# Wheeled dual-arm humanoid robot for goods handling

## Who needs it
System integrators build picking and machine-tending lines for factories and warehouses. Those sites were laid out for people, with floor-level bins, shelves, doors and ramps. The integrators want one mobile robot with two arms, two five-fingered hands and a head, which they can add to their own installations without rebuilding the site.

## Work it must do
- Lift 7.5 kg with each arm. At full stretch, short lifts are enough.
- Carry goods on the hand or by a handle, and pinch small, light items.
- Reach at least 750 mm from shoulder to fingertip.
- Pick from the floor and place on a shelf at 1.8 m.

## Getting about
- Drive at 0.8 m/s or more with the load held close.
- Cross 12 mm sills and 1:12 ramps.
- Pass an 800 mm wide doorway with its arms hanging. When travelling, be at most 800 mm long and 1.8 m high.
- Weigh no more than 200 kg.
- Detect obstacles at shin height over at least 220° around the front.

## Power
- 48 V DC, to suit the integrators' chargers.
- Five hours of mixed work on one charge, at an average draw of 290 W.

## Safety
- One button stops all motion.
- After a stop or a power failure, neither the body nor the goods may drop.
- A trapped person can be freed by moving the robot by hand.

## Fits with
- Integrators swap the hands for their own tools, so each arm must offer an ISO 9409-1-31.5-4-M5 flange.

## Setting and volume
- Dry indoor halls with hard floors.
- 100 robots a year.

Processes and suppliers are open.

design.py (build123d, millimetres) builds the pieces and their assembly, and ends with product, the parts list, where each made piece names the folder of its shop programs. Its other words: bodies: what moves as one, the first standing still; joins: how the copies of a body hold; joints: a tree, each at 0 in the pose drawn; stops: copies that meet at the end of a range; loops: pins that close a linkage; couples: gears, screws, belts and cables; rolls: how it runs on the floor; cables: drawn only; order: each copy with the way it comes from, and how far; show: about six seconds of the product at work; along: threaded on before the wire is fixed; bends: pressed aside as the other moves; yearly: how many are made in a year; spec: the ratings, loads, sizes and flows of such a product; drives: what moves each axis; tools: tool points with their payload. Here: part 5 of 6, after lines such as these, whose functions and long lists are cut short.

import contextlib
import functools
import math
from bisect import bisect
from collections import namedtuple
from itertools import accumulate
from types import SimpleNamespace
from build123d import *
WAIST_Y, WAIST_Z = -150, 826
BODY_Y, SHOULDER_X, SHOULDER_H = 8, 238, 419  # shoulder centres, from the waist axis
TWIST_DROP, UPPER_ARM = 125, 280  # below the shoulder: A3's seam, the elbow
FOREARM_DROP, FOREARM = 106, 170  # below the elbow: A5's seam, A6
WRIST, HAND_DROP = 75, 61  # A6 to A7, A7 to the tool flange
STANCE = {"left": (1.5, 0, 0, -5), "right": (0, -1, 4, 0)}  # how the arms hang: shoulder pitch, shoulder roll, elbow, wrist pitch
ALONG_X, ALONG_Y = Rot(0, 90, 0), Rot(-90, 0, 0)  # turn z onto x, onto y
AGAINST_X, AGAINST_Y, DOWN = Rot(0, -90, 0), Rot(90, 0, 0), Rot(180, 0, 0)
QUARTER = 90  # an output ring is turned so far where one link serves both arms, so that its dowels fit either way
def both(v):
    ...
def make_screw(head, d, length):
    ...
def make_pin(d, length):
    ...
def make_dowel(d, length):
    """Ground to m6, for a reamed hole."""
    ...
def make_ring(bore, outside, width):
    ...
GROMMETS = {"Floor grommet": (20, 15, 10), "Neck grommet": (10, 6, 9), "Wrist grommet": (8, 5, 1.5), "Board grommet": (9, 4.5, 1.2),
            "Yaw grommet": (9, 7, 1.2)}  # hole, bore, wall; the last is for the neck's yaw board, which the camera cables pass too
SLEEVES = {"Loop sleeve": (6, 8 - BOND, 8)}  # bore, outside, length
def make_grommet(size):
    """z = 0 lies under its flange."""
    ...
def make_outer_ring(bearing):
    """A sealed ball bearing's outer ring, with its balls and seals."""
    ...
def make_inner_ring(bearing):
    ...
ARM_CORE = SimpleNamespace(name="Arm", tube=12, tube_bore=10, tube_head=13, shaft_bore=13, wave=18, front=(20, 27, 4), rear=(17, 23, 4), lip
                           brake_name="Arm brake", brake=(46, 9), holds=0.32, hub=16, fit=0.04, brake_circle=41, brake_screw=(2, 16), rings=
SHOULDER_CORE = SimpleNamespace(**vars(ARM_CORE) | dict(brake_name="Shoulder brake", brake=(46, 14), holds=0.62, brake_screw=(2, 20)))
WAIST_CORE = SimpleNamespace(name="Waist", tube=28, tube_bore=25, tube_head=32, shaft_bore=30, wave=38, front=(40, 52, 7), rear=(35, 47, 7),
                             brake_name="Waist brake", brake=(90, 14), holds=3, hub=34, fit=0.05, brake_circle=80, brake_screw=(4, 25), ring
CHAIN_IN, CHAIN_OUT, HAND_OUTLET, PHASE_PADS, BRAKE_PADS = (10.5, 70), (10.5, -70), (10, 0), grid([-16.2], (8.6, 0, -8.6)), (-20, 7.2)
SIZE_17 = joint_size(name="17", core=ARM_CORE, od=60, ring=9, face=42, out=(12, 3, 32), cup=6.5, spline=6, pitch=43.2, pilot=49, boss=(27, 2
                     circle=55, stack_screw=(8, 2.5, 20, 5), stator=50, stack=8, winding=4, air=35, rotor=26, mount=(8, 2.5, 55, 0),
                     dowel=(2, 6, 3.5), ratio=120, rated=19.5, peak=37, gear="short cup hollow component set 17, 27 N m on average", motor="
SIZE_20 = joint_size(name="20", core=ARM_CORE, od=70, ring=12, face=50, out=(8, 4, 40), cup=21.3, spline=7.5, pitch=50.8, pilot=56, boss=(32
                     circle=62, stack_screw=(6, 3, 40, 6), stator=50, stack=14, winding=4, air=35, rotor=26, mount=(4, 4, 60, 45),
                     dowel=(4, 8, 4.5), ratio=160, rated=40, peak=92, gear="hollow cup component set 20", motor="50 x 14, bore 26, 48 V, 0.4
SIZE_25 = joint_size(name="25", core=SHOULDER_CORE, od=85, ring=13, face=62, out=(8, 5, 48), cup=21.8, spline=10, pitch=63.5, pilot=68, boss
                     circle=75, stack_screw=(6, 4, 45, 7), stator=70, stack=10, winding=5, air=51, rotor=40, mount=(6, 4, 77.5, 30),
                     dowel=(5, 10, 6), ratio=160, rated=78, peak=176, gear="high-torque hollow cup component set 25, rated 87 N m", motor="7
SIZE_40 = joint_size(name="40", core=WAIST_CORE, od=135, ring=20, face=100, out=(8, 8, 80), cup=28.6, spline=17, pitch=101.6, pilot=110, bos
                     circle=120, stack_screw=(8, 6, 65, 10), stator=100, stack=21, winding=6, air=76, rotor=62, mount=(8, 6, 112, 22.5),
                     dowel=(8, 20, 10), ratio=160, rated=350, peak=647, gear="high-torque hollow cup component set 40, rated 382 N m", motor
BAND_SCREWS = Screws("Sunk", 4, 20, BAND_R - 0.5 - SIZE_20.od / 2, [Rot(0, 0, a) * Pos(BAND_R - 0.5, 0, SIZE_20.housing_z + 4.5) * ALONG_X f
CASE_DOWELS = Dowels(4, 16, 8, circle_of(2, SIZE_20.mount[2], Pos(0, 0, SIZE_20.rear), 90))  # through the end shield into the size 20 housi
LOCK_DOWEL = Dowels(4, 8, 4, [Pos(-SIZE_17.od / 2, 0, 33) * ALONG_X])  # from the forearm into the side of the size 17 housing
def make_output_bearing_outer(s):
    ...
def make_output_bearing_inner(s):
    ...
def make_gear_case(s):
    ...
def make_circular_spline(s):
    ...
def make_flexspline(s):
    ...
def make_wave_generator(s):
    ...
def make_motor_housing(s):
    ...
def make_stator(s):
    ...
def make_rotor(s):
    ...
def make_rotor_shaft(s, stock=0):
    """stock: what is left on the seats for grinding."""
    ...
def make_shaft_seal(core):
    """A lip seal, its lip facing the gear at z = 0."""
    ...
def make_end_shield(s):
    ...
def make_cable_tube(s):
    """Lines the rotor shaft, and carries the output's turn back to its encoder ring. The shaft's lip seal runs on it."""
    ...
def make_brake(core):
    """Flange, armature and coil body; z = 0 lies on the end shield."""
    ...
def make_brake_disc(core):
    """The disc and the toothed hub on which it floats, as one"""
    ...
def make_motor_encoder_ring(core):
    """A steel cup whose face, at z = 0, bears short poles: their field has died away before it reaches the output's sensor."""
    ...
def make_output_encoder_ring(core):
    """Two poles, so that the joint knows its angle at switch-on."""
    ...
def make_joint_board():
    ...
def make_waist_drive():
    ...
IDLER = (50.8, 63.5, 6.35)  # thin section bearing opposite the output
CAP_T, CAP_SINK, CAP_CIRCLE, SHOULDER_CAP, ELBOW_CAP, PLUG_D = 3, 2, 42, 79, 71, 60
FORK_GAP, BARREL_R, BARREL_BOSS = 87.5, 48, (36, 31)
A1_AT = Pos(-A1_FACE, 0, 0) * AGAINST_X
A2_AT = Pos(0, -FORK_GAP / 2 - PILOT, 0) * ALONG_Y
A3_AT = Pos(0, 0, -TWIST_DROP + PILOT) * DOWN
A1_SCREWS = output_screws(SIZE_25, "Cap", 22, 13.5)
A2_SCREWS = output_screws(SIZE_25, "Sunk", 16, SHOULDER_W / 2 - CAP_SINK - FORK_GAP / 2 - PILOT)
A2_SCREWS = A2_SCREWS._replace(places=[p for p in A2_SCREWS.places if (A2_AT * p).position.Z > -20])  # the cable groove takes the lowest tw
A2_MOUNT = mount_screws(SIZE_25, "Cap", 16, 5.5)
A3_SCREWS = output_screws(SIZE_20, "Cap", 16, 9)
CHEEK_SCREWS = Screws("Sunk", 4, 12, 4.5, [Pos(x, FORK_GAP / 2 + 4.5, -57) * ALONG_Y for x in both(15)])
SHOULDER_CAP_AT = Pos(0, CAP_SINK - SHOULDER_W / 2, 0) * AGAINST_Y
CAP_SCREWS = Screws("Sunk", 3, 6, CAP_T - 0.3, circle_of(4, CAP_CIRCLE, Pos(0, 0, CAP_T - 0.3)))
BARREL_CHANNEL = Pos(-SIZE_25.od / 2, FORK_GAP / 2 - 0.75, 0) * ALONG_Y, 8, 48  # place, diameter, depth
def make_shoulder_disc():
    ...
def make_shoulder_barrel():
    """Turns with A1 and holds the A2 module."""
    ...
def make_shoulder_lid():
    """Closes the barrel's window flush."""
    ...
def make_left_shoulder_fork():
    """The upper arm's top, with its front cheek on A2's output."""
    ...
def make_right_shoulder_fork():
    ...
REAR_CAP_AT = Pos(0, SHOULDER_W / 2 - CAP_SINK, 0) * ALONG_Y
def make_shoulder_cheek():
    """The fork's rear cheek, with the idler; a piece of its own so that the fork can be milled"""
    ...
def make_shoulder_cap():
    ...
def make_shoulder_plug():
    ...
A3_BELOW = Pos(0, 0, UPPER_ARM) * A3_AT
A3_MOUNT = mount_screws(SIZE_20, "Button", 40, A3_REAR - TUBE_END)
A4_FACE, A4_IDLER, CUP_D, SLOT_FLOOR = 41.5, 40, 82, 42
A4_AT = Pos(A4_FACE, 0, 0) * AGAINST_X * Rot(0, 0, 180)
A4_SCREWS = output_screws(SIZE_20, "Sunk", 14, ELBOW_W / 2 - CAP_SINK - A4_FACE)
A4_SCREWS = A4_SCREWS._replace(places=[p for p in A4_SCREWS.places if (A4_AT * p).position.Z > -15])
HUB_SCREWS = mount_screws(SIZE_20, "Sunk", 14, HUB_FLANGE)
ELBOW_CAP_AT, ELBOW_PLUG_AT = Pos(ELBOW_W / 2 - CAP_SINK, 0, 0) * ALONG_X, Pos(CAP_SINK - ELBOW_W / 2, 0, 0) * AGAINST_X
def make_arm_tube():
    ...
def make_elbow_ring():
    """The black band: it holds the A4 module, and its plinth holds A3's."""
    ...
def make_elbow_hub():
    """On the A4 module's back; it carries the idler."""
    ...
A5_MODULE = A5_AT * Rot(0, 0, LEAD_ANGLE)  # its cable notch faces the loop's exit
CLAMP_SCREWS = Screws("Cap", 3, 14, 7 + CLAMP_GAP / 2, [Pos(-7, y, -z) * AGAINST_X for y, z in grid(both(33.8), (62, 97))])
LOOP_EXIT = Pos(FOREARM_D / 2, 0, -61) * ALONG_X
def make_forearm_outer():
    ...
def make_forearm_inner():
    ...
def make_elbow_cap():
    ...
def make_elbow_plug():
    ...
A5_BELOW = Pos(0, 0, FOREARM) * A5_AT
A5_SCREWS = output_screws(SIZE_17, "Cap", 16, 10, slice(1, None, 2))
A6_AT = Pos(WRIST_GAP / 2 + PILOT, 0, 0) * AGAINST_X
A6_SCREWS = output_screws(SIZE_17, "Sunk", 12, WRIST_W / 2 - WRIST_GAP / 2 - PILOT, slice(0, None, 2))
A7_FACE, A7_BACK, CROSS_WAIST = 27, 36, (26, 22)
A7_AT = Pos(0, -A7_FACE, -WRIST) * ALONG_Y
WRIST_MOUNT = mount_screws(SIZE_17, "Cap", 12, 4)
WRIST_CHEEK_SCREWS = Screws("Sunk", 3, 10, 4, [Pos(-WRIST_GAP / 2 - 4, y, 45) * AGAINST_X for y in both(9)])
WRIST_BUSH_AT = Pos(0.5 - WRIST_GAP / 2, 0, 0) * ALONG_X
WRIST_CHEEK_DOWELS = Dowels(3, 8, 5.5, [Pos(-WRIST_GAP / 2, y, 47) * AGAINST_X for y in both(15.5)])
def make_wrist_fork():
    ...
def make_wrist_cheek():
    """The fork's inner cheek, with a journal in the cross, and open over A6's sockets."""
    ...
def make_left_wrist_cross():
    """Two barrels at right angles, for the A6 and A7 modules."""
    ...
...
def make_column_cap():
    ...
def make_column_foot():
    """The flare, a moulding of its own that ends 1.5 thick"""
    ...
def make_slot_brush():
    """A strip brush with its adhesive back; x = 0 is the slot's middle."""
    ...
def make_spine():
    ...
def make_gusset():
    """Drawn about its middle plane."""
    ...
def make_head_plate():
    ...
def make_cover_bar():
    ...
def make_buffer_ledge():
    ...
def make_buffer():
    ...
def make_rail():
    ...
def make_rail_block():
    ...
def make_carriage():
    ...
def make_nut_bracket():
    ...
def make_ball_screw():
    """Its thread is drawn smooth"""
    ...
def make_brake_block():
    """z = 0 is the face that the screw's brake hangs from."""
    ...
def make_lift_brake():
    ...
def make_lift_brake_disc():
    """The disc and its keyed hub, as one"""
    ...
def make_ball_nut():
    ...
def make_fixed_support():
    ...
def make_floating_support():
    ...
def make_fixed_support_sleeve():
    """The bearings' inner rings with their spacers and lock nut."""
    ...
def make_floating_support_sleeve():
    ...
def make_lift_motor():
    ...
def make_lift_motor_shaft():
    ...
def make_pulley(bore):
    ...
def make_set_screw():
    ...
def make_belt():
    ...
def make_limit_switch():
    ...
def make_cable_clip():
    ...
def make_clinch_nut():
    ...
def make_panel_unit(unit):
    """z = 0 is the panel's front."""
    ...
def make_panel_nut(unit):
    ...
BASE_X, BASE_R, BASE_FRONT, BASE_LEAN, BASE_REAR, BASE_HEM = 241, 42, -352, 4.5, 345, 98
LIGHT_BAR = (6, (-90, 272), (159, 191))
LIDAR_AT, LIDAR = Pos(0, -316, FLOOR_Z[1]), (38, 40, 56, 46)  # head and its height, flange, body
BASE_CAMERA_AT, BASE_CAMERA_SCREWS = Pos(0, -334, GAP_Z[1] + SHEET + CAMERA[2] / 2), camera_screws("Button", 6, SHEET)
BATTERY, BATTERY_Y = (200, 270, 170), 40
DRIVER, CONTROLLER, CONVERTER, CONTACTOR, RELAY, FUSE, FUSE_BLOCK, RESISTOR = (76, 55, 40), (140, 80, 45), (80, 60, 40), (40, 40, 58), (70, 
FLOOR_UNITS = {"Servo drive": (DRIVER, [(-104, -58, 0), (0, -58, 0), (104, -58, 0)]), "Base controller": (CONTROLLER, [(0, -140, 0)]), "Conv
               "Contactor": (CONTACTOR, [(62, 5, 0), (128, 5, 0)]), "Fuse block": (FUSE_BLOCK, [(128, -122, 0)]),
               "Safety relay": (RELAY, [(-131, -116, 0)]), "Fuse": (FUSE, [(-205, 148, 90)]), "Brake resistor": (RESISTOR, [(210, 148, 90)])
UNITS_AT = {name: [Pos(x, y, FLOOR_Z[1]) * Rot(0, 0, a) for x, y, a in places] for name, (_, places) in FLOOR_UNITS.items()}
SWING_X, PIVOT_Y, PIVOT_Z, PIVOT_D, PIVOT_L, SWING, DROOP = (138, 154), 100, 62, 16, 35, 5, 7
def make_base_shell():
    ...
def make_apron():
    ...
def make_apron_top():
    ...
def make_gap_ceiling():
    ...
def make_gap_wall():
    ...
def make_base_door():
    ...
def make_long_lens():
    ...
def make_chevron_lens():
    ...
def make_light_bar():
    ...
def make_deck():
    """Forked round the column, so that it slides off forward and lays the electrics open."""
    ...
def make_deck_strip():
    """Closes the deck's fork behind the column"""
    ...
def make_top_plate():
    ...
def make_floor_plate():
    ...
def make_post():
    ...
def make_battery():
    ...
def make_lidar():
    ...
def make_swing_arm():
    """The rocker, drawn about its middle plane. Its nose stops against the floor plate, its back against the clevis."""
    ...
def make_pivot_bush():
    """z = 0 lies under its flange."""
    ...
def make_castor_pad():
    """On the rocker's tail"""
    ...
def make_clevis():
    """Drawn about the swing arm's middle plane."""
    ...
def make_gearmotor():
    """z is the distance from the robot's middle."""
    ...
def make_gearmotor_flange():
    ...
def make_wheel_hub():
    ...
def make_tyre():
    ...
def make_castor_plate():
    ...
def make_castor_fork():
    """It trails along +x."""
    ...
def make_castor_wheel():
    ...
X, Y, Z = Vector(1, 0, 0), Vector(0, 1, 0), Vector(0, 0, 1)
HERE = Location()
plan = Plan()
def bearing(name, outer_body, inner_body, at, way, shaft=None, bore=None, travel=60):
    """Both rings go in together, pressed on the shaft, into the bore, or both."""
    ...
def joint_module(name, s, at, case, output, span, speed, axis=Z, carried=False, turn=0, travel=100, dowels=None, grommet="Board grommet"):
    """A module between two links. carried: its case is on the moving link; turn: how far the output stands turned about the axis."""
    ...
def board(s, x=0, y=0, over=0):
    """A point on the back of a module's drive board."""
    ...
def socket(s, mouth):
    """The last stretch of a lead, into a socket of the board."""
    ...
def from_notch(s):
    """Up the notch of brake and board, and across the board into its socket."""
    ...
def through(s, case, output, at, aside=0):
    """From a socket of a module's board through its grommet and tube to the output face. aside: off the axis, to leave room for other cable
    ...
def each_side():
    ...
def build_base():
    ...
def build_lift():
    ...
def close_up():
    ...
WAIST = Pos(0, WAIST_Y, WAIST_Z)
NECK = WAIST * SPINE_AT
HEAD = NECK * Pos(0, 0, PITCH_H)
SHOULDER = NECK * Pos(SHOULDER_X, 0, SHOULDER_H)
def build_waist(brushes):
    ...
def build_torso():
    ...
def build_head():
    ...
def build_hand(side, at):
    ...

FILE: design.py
def build_arm(side):
    pitch, roll, bend, wrist_pitch = STANCE[side]
    shoulder, upper, tube, forearm, wrist, cross, hand = (f"{side} {link}" for link in ("shoulder", "upper arm", "arm tube", "forearm", "wrist", "cross", "hand"))
    twin = side.title()
    barrel_at = SHOULDER * Rot(-pitch, 0, 0)
    fork_at = barrel_at * Rot(0, -roll, 0)
    elbow_at = fork_at * Pos(0, 0, -UPPER_ARM)
    forearm_at = elbow_at * Rot(-bend, 0, 0)
    wrist_at = forearm_at * Pos(0, 0, -FOREARM)
    cross_at = wrist_at * Rot(-wrist_pitch, 0, 0)
    bracket_at = cross_at * Pos(0, 0, -WRIST)
    hand_at = bracket_at * Pos(0, 0, -HAND_DROP)

    plan.fit("Shoulder disc", shoulder, barrel_at * A1_AT * Rot(0, 0, QUARTER), -Z)
    barrel = plan.fit("Shoulder barrel", shoulder, barrel_at, X, even=Z)
    plan.screw(A1_SCREWS, shoulder, barrel_at * A1_AT)
    joint_module(f"{side} shoulder roll", SIZE_25, barrel_at * A2_AT, shoulder, upper, (-10 - roll, 150 - roll), 79, -Z, turn=roll)
    plan.screw(A2_MOUNT, shoulder, barrel_at * A2_AT)
    plan.fit("Shoulder lid", shoulder, barrel_at, X, even=Z, glue=barrel)
    with plan.aside(f"{side} arm set", fork_at, -Y, 120):
        with plan.aside(f"{side} elbow set", elbow_at):
            plan.fit("Arm tube", tube, elbow_at)
            housing = joint_module(f"{side} arm twist", SIZE_20, elbow_at * A3_BELOW, tube, upper, both(160), 132, carried=True)
            plan.pin(CASE_DOWELS, tube, elbow_at * A3_BELOW, press=housing)
            plan.fit("Elbow ring", tube, elbow_at, -Z)
            plan.screw(A3_MOUNT, tube, elbow_at * A3_BELOW)
        plan.fit(f"{twin} shoulder fork", upper, fork_at, even=X)
        plan.screw(A3_SCREWS, upper, fork_at * A3_AT)
        joint_module(f"{side} elbow", SIZE_20, elbow_at * A4_AT, tube, forearm, (-25 - bend, 105 - bend), 132, turn=bend)  # the forearm reaches the tube's end at 105
        plan.screw(BAND_SCREWS, tube, elbow_at * A4_AT)
        hub = plan.fit("Elbow hub", tube, elbow_at * A4_AT)
        plan.screw(HUB_SCREWS, tube, elbow_at * A4_AT)
        outer = plan.fit("Forearm outer", forearm, forearm_at, X)
        plan.pin(LOCK_DOWEL, forearm, forearm_at * A5_MODULE, press=outer)
        plan.fit("Loop sleeve", forearm, forearm_at * LOOP_EXIT * Pos(0, 0, -6), travel=20, glue=outer)  # it grips the loop's jacket
        plan.screw(A4_SCREWS, forearm, forearm_at * A4_AT)
        plan.fit("Elbow cap", forearm, forearm_at * ELBOW_CAP_AT)
        plan.screw(CAP_SCREWS, forearm, forearm_at * ELBOW_CAP_AT)
        with plan.aside(f"{side} wrist set", forearm_at, -X, 50):
            housing = joint_module(f"{side} forearm twist", SIZE_17, forearm_at * A5_MODULE, forearm, wrist, both(150), 206)
            fork = plan.fit("Wrist fork", wrist, wrist_at, -Z)
            plan.screw(A5_SCREWS, wrist, wrist_at * A5_BELOW)
        with plan.aside(f"{side} inner set", forearm_at, -X, 60):
            inner = plan.fit("Forearm inner", forearm, forearm_at, -X)
            _, idler = bearing("Idler", forearm, tube, elbow_at * AGAINST_X * Pos(0, 0, A4_IDLER), -Z, bore=inner)
        plan.screw(CLAMP_SCREWS, forearm, forearm_at)
        plan.joins += [[housing, inner, "clamp"], [idler, hub, "glue"]]  # a low-strength retaining compound
        plan.fit("Elbow plug", forearm, forearm_at * ELBOW_PLUG_AT, glue=inner)
        with plan.aside(f"{side} cross set", wrist_at, -X, 80):
            block = plan.fit(f"{twin} wrist cross", cross, cross_at, even=X)
            joint_module(f"{side} wrist pitch", SIZE_17, cross_at * A6_AT, cross, wrist, (-60 - wrist_pitch, 60 - wrist_pitch), 206, carried=True, turn=-wrist_pitch)
            plan.screw(WRIST_MOUNT, cross, cross_at * A6_AT)
            joint_module(f"{side} wrist roll", SIZE_17, cross_at * A7_AT, cross, hand, both(60), 206, turn=QUARTER)
            plan.screw(WRIST_MOUNT, cross, cross_at * A7_AT)
            plan.fit("Wrist bush", cross, cross_at * WRIST_BUSH_AT, -Z, 10, press=block)
            plug_at = cross_at * Pos(0, A7_BACK, -WRIST) * ALONG_Y
            plan.fit("Wrist grommet", cross, plug_at * Pos(0, 0, CAP_T), travel=10, snap=plan.fit("Wrist plug", cross, plug_at, glue=block))
        plan.screw(A6_SCREWS, wrist, wrist_at * A6_AT)
        plan.pin(WRIST_CHEEK_DOWELS, wrist, wrist_at, press=fork)
        plan.fit("Wrist cheek", wrist, wrist_at, -X)
        plan.screw(WRIST_CHEEK_SCREWS, wrist, wrist_at)
        with plan.aside(f"{side} bracket set", bracket_at, -Y, 90):
            plan.fit("Hand bracket", hand, bracket_at, even=X)
            plan.fit("Force sensor", hand, bracket_at, -Z)
            plan.screw(SENSOR_SCREWS, hand, bracket_at)
            plan.fit("Hand adapter", hand, bracket_at, -Z)
            plan.screw(TOOL_SCREWS, hand, bracket_at)
        plan.screw(A7_SCREWS, hand, bracket_at * A7_HERE)
        build_hand(side, hand_at)
    plan.screw(A2_SCREWS, upper, fork_at * A2_AT)
    plan.fit("Shoulder cap", upper, fork_at * SHOULDER_CAP_AT)
    plan.screw(CAP_SCREWS, upper, fork_at * SHOULDER_CAP_AT)
    with plan.aside(f"{side} cheek set", fork_at, Y, 60):
        cheek = plan.fit("Shoulder cheek", upper, fork_at, Y, even=X)
        _, idler = bearing("Idler", upper, shoulder, barrel_at * ALONG_Y * Pos(0, 0, FORK_GAP / 2), -Z, bore=cheek)
    plan.joins.append([idler, barrel, "glue"])
    plan.screw(CHEEK_SCREWS, upper, fork_at)
    plan.fit("Shoulder plug", upper, fork_at * REAR_CAP_AT, glue=cheek)

    a1, a2, a3, a4, a5, a6, a7 = SHOULDER * A1_AT, barrel_at * A2_AT, elbow_at * A3_BELOW, elbow_at * A4_AT, forearm_at * A5_MODULE, cross_at * A6_AT, cross_at * A7_AT
    run, way, channel = plan.run, plan.way, BARREL_CHANNEL[0].position.X
    plan.loom(Y, run("torso", WAIST, (18, -20, FLOOR_TOP + HUB_UNIT[2]), (30, -25, 200), (62, 0, 330), (66, 2, 385)), run("torso", a1, board(SIZE_25, 8, -4, 14), board(SIZE_25, 2, 1, 7), *socket(SIZE_25, CHAIN_IN)))
    plan.loom(way(barrel_at, Z), through(SIZE_25, "torso", shoulder, a1), run(shoulder, barrel_at, (-54, 0, 0), (channel - 3.3, 3, 0), (channel - 2, 10, 0), (channel - 2, 30, 0), (-42.5, 37, 0), (-36, 39, 0), (-27, 39.2, 0)), run(shoulder, a2, *from_notch(SIZE_25)))
    plan.loom(way(fork_at, X), through(SIZE_25, shoulder, upper, a2), run(upper, fork_at, (0, -45.6, -3), (0, -46.4, -8), (0, -46.4, -24), (0, -46.4, -40), (0, -45.8, -48), (0, -42, -51.2), (0, -34, -51.6), (0, -24, -52), (0, -8, -70), (0, 0, -105), (0, 0, -118)),
              through(SIZE_20, tube, upper, a3)[::-1])
    plan.loom(way(elbow_at, Y), run(tube, a3, *socket(SIZE_20, CHAIN_IN)[::-1], board(SIZE_20, -2, 2, 5)), run(tube, elbow_at, (-6.5, 0, 60), (-6.5, 0, 53), (-7, 0, 44), (-13, 0, 38.3), (-22, 0, 38.3), (-32, 0, 38.2), (-36.8, 0, 34), (-37, 0, 26)),
              run(tube, a4, *from_notch(SIZE_20)))
    plan.loom(way(forearm_at, Y), through(SIZE_20, tube, forearm, a4), run(forearm, forearm_at, (42.2, 0, -2.8), (43, 0, -7), (43, 0, -18), (42.8, 0, -30), (36, 0, -37.6), (26, 0, -38), (19, 0, -42), (15, 0, -50)),
              run(forearm, a5, board(SIZE_17, -6, 2, 3.4), *socket(SIZE_17, CHAIN_IN)))
    plan.loom(way(wrist_at, Y), through(SIZE_17, forearm, wrist, a5), run(wrist, wrist_at, (-2, 0, 46), (-10, 0, 41), (-24, 0, 41), (-28.5, 0, 40.4), (-31, 0, 37), (-31, 0, 30), (-31.5, 0, 24)), run(cross, cross_at, (-36, 0, 15), (-36, 0, 4)), run(cross, a6, *socket(SIZE_17, CHAIN_IN)))
    plan.loom(way(cross_at, X), run(cross, a6, *socket(SIZE_17, CHAIN_OUT)[::-1], board(SIZE_17, 0, -1, 7)), run(cross, cross_at, (-43, 12, -10), (-42, 34, -32), (-24, 52, -58), (-4, 50, -73), (0, 43, -WRIST), (0, 37.5, -WRIST)), run(cross, a7, *socket(SIZE_17, CHAIN_IN)))
    plug = hand_at * HAND_PLUG_AT
    plan.cable(3.5, run(forearm, a5, *socket(SIZE_17, HAND_OUTLET)[::-1], board(SIZE_17, -4, -1, 3.4), board(SIZE_17, -16, 0, 2.6)), run(forearm, forearm_at, (21.5, 0, -56.5), (25, 0, -60.3), (30, 0, -61)))  # the loop's cores, without their jacket
    plan.cable(6, run(forearm, forearm_at, (28, 0, -61), (33, 0, -61), (40, 0, -61.5), (58, 4, -73), (80, 16, -125)), run(cross, cross_at, (92, 20, -32), (88, 6, -100), (72, -14, -140)), run(hand, plug, (-44, 0, 12), (-22, 0, 12)))
    plan.cable(2.5, run(hand, plug, (0, 0, -6)), run(hand, hand_at, (0, -6, -21.5), (0, -1.5, -28), (2, -1.5, -36), (4, -1.5, -42)))
    plan.cable(2.5, run(hand, hand_at, (4, 1.5, -42), (2, 1.5, -36), (0, 1.2, -28), (0, 0, -16), (0, 0, HAND_DROP - SENSOR_TOP - SENSOR_H + 3)))  # to the force sensor


# Each range is the axis's own. The controller narrows them by pose: it keeps hanging hands off the deck and the waist cheeks, loads clear of the chest's stop button, the upright head within 23 degrees
# back, short of the column, and the waist's moment under 230 N m, against the 350 that lift the rear castors. It drives at full speed only upright with the load
# drawn in; bowed, reaching or raised it creeps at 0.2 m/s and brakes with 0.4 m/s2
WHEELS = build_base()
BRUSHES = build_lift()
with plan.aside("upper body", way=-Y, travel=250):
    build_waist(BRUSHES)
    build_torso()
    build_head()
    for side in each_side():
        build_arm(side)
for _ in each_side():
    plan.screw(ARM_SCREWS, "carriage", WAIST)
close_up()


# ---------------------------------------------------------------- electrics
# 48 V, 60 A, in single cores of 10 mm2: battery, fuse, main switch. From the switch one feed goes straight to the fuse block, the other through two contactors in series.
# 48 V drive rail, from the fuse block: two wheel drives and the lift drive (20 A fuses, 2.5 mm2; each has its motor's brake output and encoder input), the shunt
#   regulator (10 A), and the harness (30 A), which hangs in a loop in the column and runs through a carriage arm and the waist to the distributor.
#   The harness is a hybrid cable: 2 x 4 mm2 for the drive rail, 2 x 1 mm2 for the 24 V, and a shielded Ethernet quad from the base controller to the computer.
#   Six more cores of 0.14 mm2 serve the chest's stop button (four) and the waist drive's release input (two).
#   The lift drive also feeds the brake on the screw, and drops both brakes when the motor's torque no longer matches the weight, as when the belt fails.
# Distributor, fused: waist drive (15 A), each arm (10 A), neck (3 A); it hands the computer's CAN on to these four chains. Each chain runs from socket to socket
#   through the hollow joints, on two cores and two 6.5 A contacts for each pole; the last board's jumper ends the bus. An arm lifting its rated load at full speed
#   draws 8.6 A; the controller holds it to 10 A, and 13 A for two seconds. A joint board drives its motor (10 A peak) and its brake, and reads both encoder rings.
#   The forearm's board feeds the loop to hand and force sensor from an outlet with a 2 A fuse.
# 24 V, 16 A, from the converter on the straight feed (10 A fuse), back to the fuse block on 2.5 mm2: base controller with lidar, sonars and light bars (3 A),
#   safety relay (2 A), the harness's logic pair (5 A), and the release button (10 A).
# 12 V, 10 A, which the distributor makes from the logic pair: computer, with its fans and the cameras (USB, 5 V).
# The two stop buttons lie in series on two channels, which reach the safety relay, which drops both contactors and, by cores of their signal cables, the safe torque off of the wheel and lift drives.
#   It also has the base controller halt the joints, so that no sinking load keeps the rail alive: the brakes close and the computers stay on.
# The release button frees a trapped person with the contactors open, also on the charger alone: held down, it puts the 24 V on the dead drive rail through a diode.
#   On 24 V no drive gives torque: each shorts its motor, which damps the joint, and opens its brake, so that arms, neck and wheels can be moved by hand.
#   The lift drive keeps both its brakes shut below 36 V, and the waist drive keeps its own shut until the waist's release button is held too.
def terminal(name, x=0, copy=0):
    return tuple((UNITS_AT[name][copy] * Pos(x, 0, FLOOR_UNITS[name][0][2])).position)


def link_units(d, start, *rest):
    """From terminal to terminal in the base, rising from the first and falling to the last."""
    *between, end = rest
    plan.cable(d, plan.run("base", HERE, start, (*start[:2], start[2] + 4 * d), *between, (*end[:2], end[2] + 4 * d), end))


def lead_from(d, start, *rest):
    plan.cable(d, plan.run("base", HERE, start, (*start[:2], start[2] + 4 * d), *rest))


def main_lead(*points):
    """Plus and minus of the 60 A path."""
    plan.pair(6.5, Y, plan.run("base", HERE, *points))


def above(spot, high=26):
    return (*spot[:2], spot[2] + high)


def clipped(clips, across=0):
    """A cable's way up through these clips."""
    return [tuple((at * Pos(CLIP_EYE) * Pos(across, 0, 0)).position + Z * z) for at in clips for z in both(15)]


def wire_base():
    socket, switch = (-65, BATTERY_Y + BATTERY[1] + 12, 282), (-90, BASE_REAR - MAIN_SWITCH[3], 342)
    for start, *way in ((terminal("Fuse", 12), (-190, 215, 240), (-135, 285, 262), (-115, 322, 276), (-90, 331, 282), socket), (terminal("Fuse", -12), (-185, 200, 280), (-125, 262, 338), switch),
                        (terminal("Contactor", -8), (30, 18, 300), (-10, 70, 335), (-60, 260, 335), switch)):
        main_lead(start, above(start), *way)
    for start, over, end in ((terminal("Contactor", 8), (95, 5, 255), terminal("Contactor", -8, 1)), (terminal("Contactor", 10, 1), (146, -58, 262), terminal("Fuse block", 20))):
        main_lead(start, above(start), over, above(end), end)
    plan.cable(5, plan.run("base", HERE, (90, BASE_REAR - CHARGE_SOCKET[3], 342), (70, 300, 335), (20, 314, 326), (-30, 326, 300), socket))
    link_units(6, terminal("Contactor", -14), (70, -58, 270), terminal("Fuse block", -21))
    link_units(4, terminal("Fuse block", -16), (0, -50, 280), terminal("Converter", -25))
    for k, x in enumerate((20, 70, 126)):
        link_units(6, terminal("Fuse block", 6 * k - 11), (x, -90, 252 - 12 * k), terminal("Servo drive", 25, k))
        link_units(3, terminal("Base controller", 20 * k - 20), (52 * k - 52, -100, 225), terminal("Servo drive", 0, k))
    link_units(4, terminal("Fuse block", 6), (170, 30, 265), terminal("Brake resistor"))
    link_units(6, terminal("Converter", 25), (40, -60, 290), terminal("Fuse block", 12))  # the logic pair joins the harness here
    link_units(4, terminal("Base controller", 62), (100, -135, 250), terminal("Fuse block", 16))  # and the Ethernet
    link_units(3, terminal("Fuse block", 9), (40, -130, 255), terminal("Base controller", -55))
    link_units(4, terminal("Fuse block", 3), (0, -120, 295), terminal("Safety relay", -25))  # with the cores of the chest's stop button
    link_units(3, terminal("Safety relay", 8), (-80, -128, 268), terminal("Base controller", -40))  # the stop signal
    for k in (0, 1):
        link_units(3, terminal("Safety relay", 10 * k - 12), (-110, -70, 300 + 6 * k), (-10 + 60 * k, -12, 285 + 6 * k), terminal("Contactor", 0, k))
    lead_from(4, terminal("Safety relay", 20), (-85, 10, 335), (-70, 160, 342), (-45, 245, 352), (-35, 250, 400), *clipped(LEAD_CLIPS, 2), (-45, 185, 1325), (-12, 235, 1345), tuple((STOP_AT * Pos(0, 0, -STOP_BUTTON[3])).position))
    lead_from(8, terminal("Servo drive", -25, 1), (0, 10, 320), (25, 120, 338), (35, 185, 350), (45, 200, 400), *clipped(MOTOR_CLIPS), (70, 190, 1365), (MOTOR[0] / 2 + 12, SCREW_Y + BELT_SPAN, SPINE_TOP - 120))
    lead_from(4, terminal("Fuse block", -5), (60, -40, 320), (-10, 140, 345), (-25, 235, 355), (-25, 240, 400), *clipped(LEAD_CLIPS[:2], -3), (-45, 185, 1215), (-12, 240, 1262), tuple((RELEASE_AT * Pos(0, 0, -RELEASE_BUTTON[3])).position))
    plan.cable(2, plan.run("base", HERE, *((5, COLUMN_REAR - RELEASE_BUTTON[3] - y, RELEASE_AT.position.Z - z) for y, z in ((0, 0), (13, 15), (17, 30), (13, 45), (0, 60)))))  # on to the waist's button
    lead_from(4, terminal("Servo drive", -18, 1), (5, 15, 325), (10, 130, 345), (12, 190, 360), (30, 180, 460), (40, 152, BRAKE_LEAD[1]), (BRAKE_LEAD[0], 128, BRAKE_LEAD[1]), (40, 110, 520), tuple((LIFT_BRAKE_AT * Pos(LIFT_BRAKE[0] / 2, 0, -12)).position))
    low, high = (at.position.Z for at in SWITCHES_AT)
    for k, (z, way) in enumerate(((low, [(-70, 185, 470), (-104, 172, 505)]), (high, [*clipped(LEAD_CLIPS, -2), (-85, 158, high - 80)]))):
        lead_from(3, terminal("Servo drive", -12, 1), (-20, 10, 315), (-35, 120, 345), (-45 - 5 * k, 185, 360), (-50 - 5 * k, 190, 420), *way, (-104, 130, z - 5), (-97, 110, z), (-SPINE_X - 4, SPINE_Y[0] - 3 + SWITCH[1], z))
    lead_from(4, terminal("Base controller", 45), (20, -190, 200), (0, -197, 160), (0, -197, 134), (0, -210, 125), (0, -240, 124), (0, LIDAR_AT.position.Y + LIDAR[3] / 2, 124))
    lead_from(4, terminal("Base controller", 55), (45, -220, 225), (35, -285, 215), tuple((BASE_CAMERA_AT * Pos(35, CAMERA[1], 0)).position))
    for side in each_side():
        x = terminal("Servo drive", -25 * plan.side, 1 + plan.side)[0] * plan.side
        plan.cable(7, plan.run("base", HERE, (x, -58, 187), (x - 8, -48, 212), (14, -20, 200), (3.6, -16, 160), (3.6, -16, 134), (16, -15, 120)), plan.run(f"{side} swing arm", HERE, (45, -8, 113)))
        lead_from(2.5, (60, -140, 192), (150, -150, 205), (200, -127, 196), (226, -109, 184), (BASE_X - SHEET - 3, LIGHT_BAR[1][0], 175))
        lead_from(3, (35, -140, 192), (25, -185, 205), (3, -192, 165), (3, -192, 134), (5, -176, 126), (2, -60, 131), (2, 80, 131), (60, 220, 130), (88, 285, 121), (90, BASE_REAR - SONAR[3], 118))
    mid = ARM_X[0] + 6.4
    plan.cable(HARNESS_D, plan.run("base", HERE, terminal("Fuse block", 14), (150, -110, 218), (155, -85, 280), (160, -20, 315), (158, 90, 335), (130, 200, 345), (127, 230, 400), (106, 170, 600), (104, 138, 725),
                           *clipped(HARNESS_CLIPS), (105, 168, 1090), (127, 205, 1040), (126, 202, 730), (122, 143, 672)),
               plan.run("carriage", HERE, (118, 86, 740), (114, 82, 795), (mid, 50, WAIST_Z), (mid, -20, WAIST_Z), (101, -66, WAIST_Z), (93, -96, WAIST_Z), (92, -119, WAIST_Z), (90, -127, WAIST_Z + 2)),
               plan.run("torso", WAIST, (70, -2, 27), (54, -3, 55), (53, 0, 72), (HARNESS_X, -3, 100), (48, -10, 150), (32, -20, 165), (24, -20, FLOOR_TOP + HUB_UNIT[2])))


def wire_torso():
    run, top, yaw, pitch = plan.run, FLOOR_TOP + HUB_UNIT[2], NECK * YAW_AT, HEAD * PITCH_AT
    ports, camera = TRAY_Y - 20, (-35, CHEST_CAMERA_AT.position.Y + CAMERA[1], CHEST_CAMERA_AT.position.Z)
    plan.cable(5, run("torso", WAIST, (8, -20, top), (20, -12, 172), (48, 4, 150), (HARNESS_X, 4.5, 100), (59, 5, 62), (57, 8, 44)), run("torso", WAIST * WAIST_AT, board(SIZE_40, -34, 12, 2)))
    plan.cable(5, run("torso", WAIST, (-48, -20, top), (-56, -15, 170), (-78, 20, 180), (-76, ports - 6, 182), (-COMPUTER[0] / 2, ports, 182)))
    plan.cable(4, run("torso", WAIST, (-30, ports, 255), (-32, 20, 290), (-34, -60, 345), (-34, -76, 374), camera))
    for x in both(40):
        plan.pair(1.5, X, run("torso", WAIST, (x, ports, 255), (x, ports + 2, 265), (x, ports + 6, 275)))
    plan.loom(X, run("torso", WAIST, (-5, -20, top), (-5, -10, 250), (6, BODY_Y, 370)), run("torso", yaw, board(SIZE_17, 5, -2, 20), board(SIZE_17, 3, 2, 7), *socket(SIZE_17, CHAIN_IN)))
    plan.loom(Y, through(SIZE_17, "torso", "neck", yaw, -1.6), run("neck", HEAD, (-1, -2, -64), (-12, -1, -47), (-22, 0, -POST_CABLE_H), (-35, 0, -POST_CABLE_H), (-41, 0, -38), (-42, 0, -24)),
              run("neck", pitch, board(SIZE_17, 5, 0, 4), *socket(SIZE_17, CHAIN_IN)))
    plan.cable(4, run("torso", WAIST, (30, -20, top), (42, -12, 176), (74, 20, 186), (76, ports - 6, 200), (COMPUTER[0] / 2, ports, 200)))  # the harness's Ethernet
    plan.cable(4, run("torso", WAIST, (-36, -20, top), (-44, -15, 180), (-76, 20, 200), (-76, ports - 6, 206), (-COMPUTER[0] / 2, ports, 206)))  # CAN to the four chains
    plan.cable(3, run("torso", WAIST, (-27, -20, top), (-27, -30, 158), (-14, -48, 170), tuple((CHEST_STOP_AT * Pos(0, 0, -STOP_BUTTON[3])).position)))
    for d, y, (u, v), end in ((3.5, 3, (1.4, 1), (HEAD_CAMERA_AT * Pos(38, CAMERA[1], 0)).position), (2.5, -3, (1, -2), (EYE_AT * Pos(EYE[0] / 2, -4, 0)).position)):
        plan.cable(d, run("torso", WAIST, (10 + 2 * y, ports, 255), (y, 25, 310), *((u, BODY_Y + v, z) for z in (420, 430, 445))), run("neck", HEAD, (2, y * 0.6, -70), (14, y, -50), (36, y, -32), (42, y, 0)),
                   run("head", HEAD, (36, y, 28), (37, y * 0.7, 62), (38, -35, end.Z - 5), *[(22, MAST_Y[1] + 4, end.Z + 9), (17, MAST_Y[0] - 5, end.Z + 4)] * (d < 3), tuple(end)))


wire_base()
wire_torso()


def arms(**moves):
    return {f"{side} {joint.replace('_', ' ')}": value for side in STANCE for joint, value in moves.items()}


SHOW_SECONDS = (1.5, 1.5, 0.6, 1.8, 0.6)
SHOW_MOVES = ({**{drive["joint"]: 0 for drive in plan.drives if "wheel" not in drive["joint"]}, "roll": 400, "lift": 120, **arms(elbow=75, shoulder_roll=12, shoulder_pitch=10, thumb_swing=70), "neck yaw": 35},
              {"lift": -40, "waist": 35, "neck yaw": 0, "neck pitch": 20, **arms(shoulder_pitch=70, elbow=40, arm_twist=-15, forearm_twist=20, wrist_pitch=15, wrist_roll=-15)},
              arms(**dict.fromkeys(FINGERS, 9), thumb_flex=10, wrist_roll=10),
              {"lift": 480, "waist": 5, "neck pitch": -12, "neck yaw": -25, **arms(shoulder_pitch=95, shoulder_roll=20, elbow=55, arm_twist=15, forearm_twist=-45, wrist_pitch=-30)},
              arms(**dict.fromkeys(FINGERS, 0), thumb_flex=-10, wrist_roll=-25))


def placed(name, piece):
    return [at * piece for at in plan.places[name]]


if __name__ == "__main__":
    assembly = Compound(children=[
        *placed("Floor plate", make_floor_plate()),  # Floor plate
        *placed("Floor grommet", make_grommet(GROMMETS["Floor grommet"])),  # Floor grommet
        *placed("Post", make_post()),  # Post
        *placed("Swing arm", make_swing_arm()),  # Swing arm
        *placed("Pivot bush", make_pivot_bush()),  # Pivot bush
        *placed("Gearmotor", make_gearmotor()),  # Gearmotor
        *placed("Gearmotor flange", make_gearmotor_flange()),  # Gearmotor flange
        *placed("Clevis", make_clevis()),  # Clevis
        *placed("Pivot pin", make_pin(PIVOT_D, PIVOT_L)),  # Pivot pin
        *placed("Set screw", make_set_screw()),  # Set screw
        *placed("Wheel hub", make_wheel_hub()),  # Wheel hub
        *placed("Tyre", make_tyre()),  # Tyre
        *placed("Castor pad", make_castor_pad()),  # Castor pad
        *placed("Castor plate", make_castor_plate()),  # Castor plate
        *placed("Castor fork", make_castor_fork()),  # Castor fork
        *placed("Castor wheel", make_castor_wheel()),  # Castor wheel
        *placed("Servo drive", make_unit(DRIVER)),  # Servo drive
        *placed("Base controller", make_unit(CONTROLLER)),  # Base controller
        *placed("Converter", make_unit(CONVERTER)),  # Converter
        *placed("Contactor", make_unit(CONTACTOR)),  # Contactor
        *placed("Fuse block", make_unit(FUSE_BLOCK)),  # Fuse block
        *placed("Safety relay", make_unit(RELAY)),  # Safety relay
        *placed("Fuse", make_unit(FUSE)),  # Fuse
        *placed("Brake resistor", make_unit(RESISTOR)),  # Brake resistor
        *placed("Lidar", make_lidar()),  # Lidar
        *placed("Apron top", make_apron_top()),  # Apron top
        *placed("Apron", make_apron()),  # Apron
        *placed("Gap wall", make_gap_wall()),  # Gap wall
        *placed("Gap ceiling", make_gap_ceiling()),  # Gap ceiling
        *placed("Base shell", make_base_shell()),  # Base shell
        *placed("Depth camera", make_depth_camera()),  # Depth camera
        *placed("Light bar", make_light_bar()),  # Light bar
        *placed("Long lens", make_long_lens()),  # Long lens
        *placed("Chevron lens", make_chevron_lens()),  # Chevron lens
        *placed("Spine", make_spine()),  # Spine
        *placed("Rail", make_rail()),  # Rail
        *placed("Rail block", make_rail_block()),  # Rail block
        *placed("Ball screw", make_ball_screw()),  # Ball screw
        *placed("Ball nut", make_ball_nut()),  # Ball nut
        *placed("Nut bracket", make_nut_bracket()),  # Nut bracket
        *placed("Fixed support", make_fixed_support()),  # Fixed support
        *placed("Fixed support sleeve", make_fixed_support_sleeve()),  # Fixed support sleeve
        *placed("Floating support", make_floating_support()),  # Floating support
        *placed("Floating support sleeve", make_floating_support_sleeve()),  # Floating support sleeve
        *placed("Brake block", make_brake_block()),  # Brake block
        *placed("Lift brake", make_lift_brake()),  # Lift brake
        *placed("Lift brake disc", make_lift_brake_disc()),  # Lift brake disc
        *placed("Carriage", make_carriage()),  # Carriage
        *placed("Buffer ledge", make_buffer_ledge()),  # Buffer ledge
        *placed("Head plate", make_head_plate()),  # Head plate
        *placed("Buffer", make_buffer()),  # Buffer
        *placed("Lift motor", make_lift_motor()),  # Lift motor
        *placed("Lift motor shaft", make_lift_motor_shaft()),  # Lift motor shaft
        *placed("Motor pulley", make_pulley(MOTOR[3])),  # Motor pulley
        *placed("Screw pulley", make_pulley(DRIVE_END)),  # Screw pulley
        *placed("Belt", make_belt()),  # Belt
        *placed("Limit switch", make_limit_switch()),  # Limit switch
        *placed("Cable clip", make_cable_clip()),  # Cable clip
        *placed("Gusset", make_gusset()),  # Gusset
        *placed("Top plate", make_top_plate()),  # Top plate
        *placed("Deck", make_deck()),  # Deck
        *placed("Deck strip", make_deck_strip()),  # Deck strip
        *placed("Cover bar", make_cover_bar()),  # Cover bar
        *placed("Column front", make_column_front()),  # Column front
        *placed("Clinch nut", make_clinch_nut()),  # Clinch nut
        *placed("Slot brush", make_slot_brush()),  # Slot brush
        *placed("Column foot", make_column_foot()),  # Column foot
        *placed("Waist drum", make_waist_drum()),  # Waist drum
        *placed("Motor housing 40", make_motor_housing(SIZE_40)),  # Motor housing 40
        *placed("Stator 40", make_stator(SIZE_40)),  # Stator 40
        *placed("Rotor shaft 40", make_rotor_shaft(SIZE_40)),  # Rotor shaft 40
        *placed("Rotor 40", make_rotor(SIZE_40)),  # Rotor 40
        *placed("Waist front bearing outer ring", make_outer_ring(WAIST_CORE.front)),  # Waist front bearing outer ring
        *placed("Waist front bearing inner ring", make_inner_ring(WAIST_CORE.front)),  # Waist front bearing inner ring
        *placed("End shield 40", make_end_shield(SIZE_40)),  # End shield 40
        *placed("Waist rear bearing outer ring", make_outer_ring(WAIST_CORE.rear)),  # Waist rear bearing outer ring
        *placed("Waist rear bearing inner ring", make_inner_ring(WAIST_CORE.rear)),  # Waist rear bearing inner ring
        *placed("Waist brake", make_brake(WAIST_CORE)),  # Waist brake
        *placed("Waist brake disc", make_brake_disc(WAIST_CORE)),  # Waist brake disc
        *placed("Waist motor ring", make_motor_encoder_ring(WAIST_CORE)),  # Waist motor ring
        *placed("Wave generator 40", make_wave_generator(SIZE_40)),  # Wave generator 40
        *placed("Circular spline 40", make_circular_spline(SIZE_40)),  # Circular spline 40

        *placed("Gear case 40", make_gear_case(SIZE_40)),  # Gear case 40
        *placed("Output bearing inner 40", make_output_bearing_inner(SIZE_40)),  # Output bearing inner 40
        *placed("Output bearing outer 40", make_output_bearing_outer(SIZE_40)),  # Output bearing outer 40
        *placed("Flexspline 40", make_flexspline(SIZE_40)),  # Flexspline 40
        *placed("Cable tube 40", make_cable_tube(SIZE_40)),  # Cable tube 40
        *placed("Waist output ring", make_output_encoder_ring(WAIST_CORE)),  # Waist output ring
        *placed("Waist drive", make_waist_drive()),  # Waist drive
        *placed("Waist idler outer ring", make_outer_ring(WAIST_IDLER)),  # Waist idler outer ring
        *placed("Waist idler inner ring", make_inner_ring(WAIST_IDLER)),  # Waist idler inner ring
        *placed("Idler hub", make_idler_hub()),  # Idler hub
        *placed("Output hub", make_output_hub()),  # Output hub
        *placed("Carriage arm", make_carriage_arm()),  # Carriage arm
        *placed("Waist cheek", make_waist_cheek()),  # Waist cheek
        *placed("Torso floor", make_torso_floor()),  # Torso floor
        *placed("Distributor", make_unit(HUB_UNIT)),  # Distributor
        *placed("Torso plate", make_torso_plate()),  # Torso plate
        *placed("Motor housing 25", make_motor_housing(SIZE_25)),  # Motor housing 25
        *placed("Stator 25", make_stator(SIZE_25)),  # Stator 25
        *placed("Rotor shaft 25", make_rotor_shaft(SIZE_25)),  # Rotor shaft 25
        *placed("Rotor 25", make_rotor(SIZE_25)),  # Rotor 25
        *placed("Arm front bearing outer ring", make_outer_ring(ARM_CORE.front)),  # Arm front bearing outer ring
        *placed("Arm front bearing inner ring", make_inner_ring(ARM_CORE.front)),  # Arm front bearing inner ring
        *placed("End shield 25", make_end_shield(SIZE_25)),  # End shield 25
        *placed("Arm rear bearing outer ring", make_outer_ring(ARM_CORE.rear)),  # Arm rear bearing outer ring
        *placed("Arm rear bearing inner ring", make_inner_ring(ARM_CORE.rear)),  # Arm rear bearing inner ring
        *placed("Arm brake", make_brake(ARM_CORE)),  # Arm brake
        *placed("Arm brake disc", make_brake_disc(ARM_CORE)),  # Arm brake disc
        *placed("Shoulder brake", make_brake(SHOULDER_CORE)),  # Shoulder brake
        *placed("Shoulder brake disc", make_brake_disc(SHOULDER_CORE)),  # Shoulder brake disc
        *placed("Arm shaft seal", make_shaft_seal(ARM_CORE)),  # Arm shaft seal
        *placed("Waist shaft seal", make_shaft_seal(WAIST_CORE)),  # Waist shaft seal
        *placed("Board grommet", make_grommet(GROMMETS["Board grommet"])),  # Board grommet
        *placed("Arm motor ring", make_motor_encoder_ring(ARM_CORE)),  # Arm motor ring
        *placed("Wave generator 25", make_wave_generator(SIZE_25)),  # Wave generator 25
        *placed("Circular spline 25", make_circular_spline(SIZE_25)),  # Circular spline 25
        *placed("Gear case 25", make_gear_case(SIZE_25)),  # Gear case 25
        *placed("Output bearing inner 25", make_output_bearing_inner(SIZE_25)),  # Output bearing inner 25
        *placed("Output bearing outer 25", make_output_bearing_outer(SIZE_25)),  # Output bearing outer 25
        *placed("Flexspline 25", make_flexspline(SIZE_25)),  # Flexspline 25
        *placed("Cable tube 25", make_cable_tube(SIZE_25)),  # Cable tube 25
        *placed("Arm output ring", make_output_encoder_ring(ARM_CORE)),  # Arm output ring
        *placed("Joint board", make_joint_board()),  # Joint board
        *placed("Torso shelf", make_torso_shelf()),  # Torso shelf
        *placed("Neck pedestal", make_neck_pedestal()),  # Neck pedestal
        *placed("Motor housing 17", make_motor_housing(SIZE_17)),  # Motor housing 17
        *placed("Stator 17", make_stator(SIZE_17)),  # Stator 17
        *placed("Rotor shaft 17", make_rotor_shaft(SIZE_17)),  # Rotor shaft 17
        *placed("Rotor 17", make_rotor(SIZE_17)),  # Rotor 17
        *placed("End shield 17", make_end_shield(SIZE_17)),  # End shield 17
        *placed("Wave generator 17", make_wave_generator(SIZE_17)),  # Wave generator 17
        *placed("Circular spline 17", make_circular_spline(SIZE_17)),  # Circular spline 17
        *placed("Gear case 17", make_gear_case(SIZE_17)),  # Gear case 17
        *placed("Output bearing inner 17", make_output_bearing_inner(SIZE_17)),  # Output bearing inner 17
        *placed("Output bearing outer 17", make_output_bearing_outer(SIZE_17)),  # Output bearing outer 17
        *placed("Flexspline 17", make_flexspline(SIZE_17)),  # Flexspline 17
        *placed("Cable tube 17", make_cable_tube(SIZE_17)),  # Cable tube 17
        *placed("Cover bracket", make_cover_bracket()),  # Cover bracket
        *placed("Chest cover", make_chest_cover()),  # Chest cover
        *placed("Computer tray", make_computer_tray()),  # Computer tray
        *placed("Computer", make_computer()),  # Computer
        *placed("Fan", make_fan()),  # Fan
        *placed("Standoff", make_standoff()),  # Standoff
        *placed("Back cover", make_back_cover()),  # Back cover
        *placed("Neck plate", make_neck_plate()),  # Neck plate
        *placed("Neck post", make_neck_post()),  # Neck post
        *placed("Yaw grommet", make_grommet(GROMMETS["Yaw grommet"])),  # Yaw grommet
        *placed("Neck grommet", make_grommet(GROMMETS["Neck grommet"])),  # Neck grommet
        *placed("Head lever", make_head_lever()),  # Head lever
        *placed("Neck sleeve", make_neck_sleeve()),  # Neck sleeve
        *placed("Head frame", make_head_frame()),  # Head frame
        *placed("Eye camera", make_eye_camera()),  # Eye camera
        *placed("Insert", make_insert()),  # Insert
        *placed("Ear", make_ear()),  # Ear
        *placed("Washer", make_ring(*WASHER)),  # Washer
        *placed("Visor", make_visor()),  # Visor
        *placed("Head shell", make_head_shell()),  # Head shell
        *placed("Shoulder disc", make_shoulder_disc()),  # Shoulder disc
        *placed("Shoulder barrel", make_shoulder_barrel()),  # Shoulder barrel
        *placed("Shoulder lid", make_shoulder_lid()),  # Shoulder lid
        *placed("Arm tube", make_arm_tube()),  # Arm tube
        *placed("Motor housing 20", make_motor_housing(SIZE_20)),  # Motor housing 20
        *placed("Stator 20", make_stator(SIZE_20)),  # Stator 20
        *placed("Rotor shaft 20", make_rotor_shaft(SIZE_20)),  # Rotor shaft 20
        *placed("Rotor 20", make_rotor(SIZE_20)),  # Rotor 20
        *placed("End shield 20", make_end_shield(SIZE_20)),  # End shield 20
        *placed("Wave generator 20", make_wave_generator(SIZE_20)),  # Wave generator 20
        *placed("Circular spline 20", make_circular_spline(SIZE_20)),  # Circular spline 20
        *placed("Gear case 20", make_gear_case(SIZE_20)),  # Gear case 20
        *placed("Output bearing inner 20", make_output_bearing_inner(SIZE_20)),  # Output bearing inner 20
        *placed("Output bearing outer 20", make_output_bearing_outer(SIZE_20)),  # Output bearing outer 20
        *placed("Flexspline 20", make_flexspline(SIZE_20)),  # Flexspline 20
        *placed("Cable tube 20", make_cable_tube(SIZE_20)),  # Cable tube 20
        *placed("Elbow ring", make_elbow_ring()),  # Elbow ring
        *placed("Left shoulder fork", make_left_shoulder_fork()),  # Left shoulder fork
        *placed("Elbow hub", make_elbow_hub()),  # Elbow hub
        *placed("Idler outer ring", make_outer_ring(IDLER)),  # Idler outer ring
        *placed("Idler inner ring", make_inner_ring(IDLER)),  # Idler inner ring
        *placed("Forearm outer", make_forearm_outer()),  # Forearm outer
        *placed("Loop sleeve", make_ring(*SLEEVES["Loop sleeve"])),  # Loop sleeve
        *placed("Elbow cap", make_elbow_cap()),  # Elbow cap
        *placed("Wrist fork", make_wrist_fork()),  # Wrist fork
        *placed("Forearm inner", make_forearm_inner()),  # Forearm inner
        *placed("Elbow plug", make_elbow_plug()),  # Elbow plug
        *placed("Left wrist cross", make_left_wrist_cross()),  # Left wrist cross
        *placed("Wrist plug", make_wrist_plug()),  # Wrist plug
        *placed("Wrist bush", make_wrist_bush()),  # Wrist bush
        *placed("Wrist grommet", make_grommet(GROMMETS["Wrist grommet"])),  # Wrist grommet
        *placed("Wrist cheek", make_wrist_cheek()),  # Wrist cheek
        *placed("Hand bracket", make_hand_bracket()),  # Hand bracket
        *placed("Force sensor", make_force_sensor()),  # Force sensor
        *placed("Hand adapter", make_hand_adapter()),  # Hand adapter
        *placed("Left palm", make_left_palm()),  # Left palm
        *placed("Left palm pad", make_left_palm_pad()),  # Left palm pad
        *placed("Hand board", make_hand_board()),  # Hand board
        *placed("Hand plug", make_hand_plug()),  # Hand plug
        *placed("Thumb", make_thumb()),  # Thumb
        *placed("Fingertip", make_fingertip()),  # Fingertip
        *placed("Finger pad", make_finger_pad()),  # Finger pad
        *placed("Finger pin", make_pin(PIN_D, PIN_L)),  # Finger pin
        *placed("Flex servo", make_flex_servo()),  # Flex servo
        *placed("Flex servo spline", make_servo_spline(arms=[90])),  # Flex servo spline
        *placed("Left thumb base", make_left_thumb_base()),  # Left thumb base
        *placed("Swing servo", make_swing_servo()),  # Swing servo
        *placed("Swing servo spline", make_servo_spline()),  # Swing servo spline
        *placed("Proximal phalanx", make_proximal_phalanx()),  # Proximal phalanx
        *placed("Finger link", make_finger_link()),  # Finger link
        *placed("Knuckle", make_knuckle()),  # Knuckle
        *placed("Middle phalanx", make_middle_phalanx()),  # Middle phalanx
        *placed("Link pin", make_pin(PIN_D, TONGUE_W)),  # Link pin
        *placed("Finger servo", make_finger_servo()),  # Finger servo
        *placed("Finger servo rod", make_finger_servo_rod()),  # Finger servo rod
        *placed("Left hand back", make_left_hand_back()),  # Left hand back
        *placed("Shoulder cap", make_shoulder_cap()),  # Shoulder cap
        *placed("Shoulder cheek", make_shoulder_cheek()),  # Shoulder cheek
        *placed("Shoulder plug", make_shoulder_plug()),  # Shoulder plug
        *placed("Right shoulder fork", make_right_shoulder_fork()),  # Right shoulder fork
        *placed("Right wrist cross", make_right_wrist_cross()),  # Right wrist cross
        *placed("Right palm", make_right_palm()),  # Right palm
        *placed("Right palm pad", make_right_palm_pad()),  # Right palm pad
        *placed("Right thumb base", make_right_thumb_base()),  # Right thumb base
        *placed("Right hand back", make_right_hand_back()),  # Right hand back
        *placed("Column cap", make_column_cap()),  # Column cap
        *placed("Crank plug", make_grommet(CRANK_PLUG)),  # Crank plug
        *placed("Column back", make_column_back()),  # Column back
        *placed("Stop button", make_panel_unit(STOP_BUTTON)),  # Stop button
        *placed("Stop button nut", make_panel_nut(STOP_BUTTON)),  # Stop button nut
        *placed("Release button", make_panel_unit(RELEASE_BUTTON)),  # Release button
        *placed("Release button nut", make_panel_nut(RELEASE_BUTTON)),  # Release button nut
        *placed("Battery", make_battery()),  # Battery
        *placed("Base door", make_base_door()),  # Base door
        *placed("Main switch", make_panel_unit(MAIN_SWITCH)),  # Main switch
        *placed("Main switch nut", make_panel_nut(MAIN_SWITCH)),  # Main switch nut
        *placed("Charge socket", make_panel_unit(CHARGE_SOCKET)),  # Charge socket
        *placed("Charge socket nut", make_panel_nut(CHARGE_SOCKET)),  # Charge socket nut
        *placed("Sonar", make_panel_unit(SONAR)),  # Sonar
        *placed("Sonar nut", make_panel_nut(SONAR)),  # Sonar nut
        *placed("Dowel 2x6", make_dowel(2, 6)),  # Dowel 2x6
        *placed("Dowel 3x8", make_dowel(3, 8)),  # Dowel 3x8
        *placed("Dowel 4x8", make_dowel(4, 8)),  # Dowel 4x8
        *placed("Dowel 4x12", make_dowel(4, 12)),  # Dowel 4x12
        *placed("Dowel 4x16", make_dowel(4, 16)),  # Dowel 4x16
        *placed("Dowel 5x10", make_dowel(5, 10)),  # Dowel 5x10
        *placed("Dowel 5x18", make_dowel(5, 18)),  # Dowel 5x18
        *placed("Dowel 8x20", make_dowel(8, 20)),  # Dowel 8x20
        *placed("Button screw M3x6", make_screw("Button", 3, 6)),  # Button screw M3x6
        *placed("Button screw M3x8", make_screw("Button", 3, 8)),  # Button screw M3x8
        *placed("Button screw M4x8", make_screw("Button", 4, 8)),  # Button screw M4x8
        *placed("Button screw M4x10", make_screw("Button", 4, 10)),  # Button screw M4x10
        *placed("Button screw M4x12", make_screw("Button", 4, 12)),  # Button screw M4x12
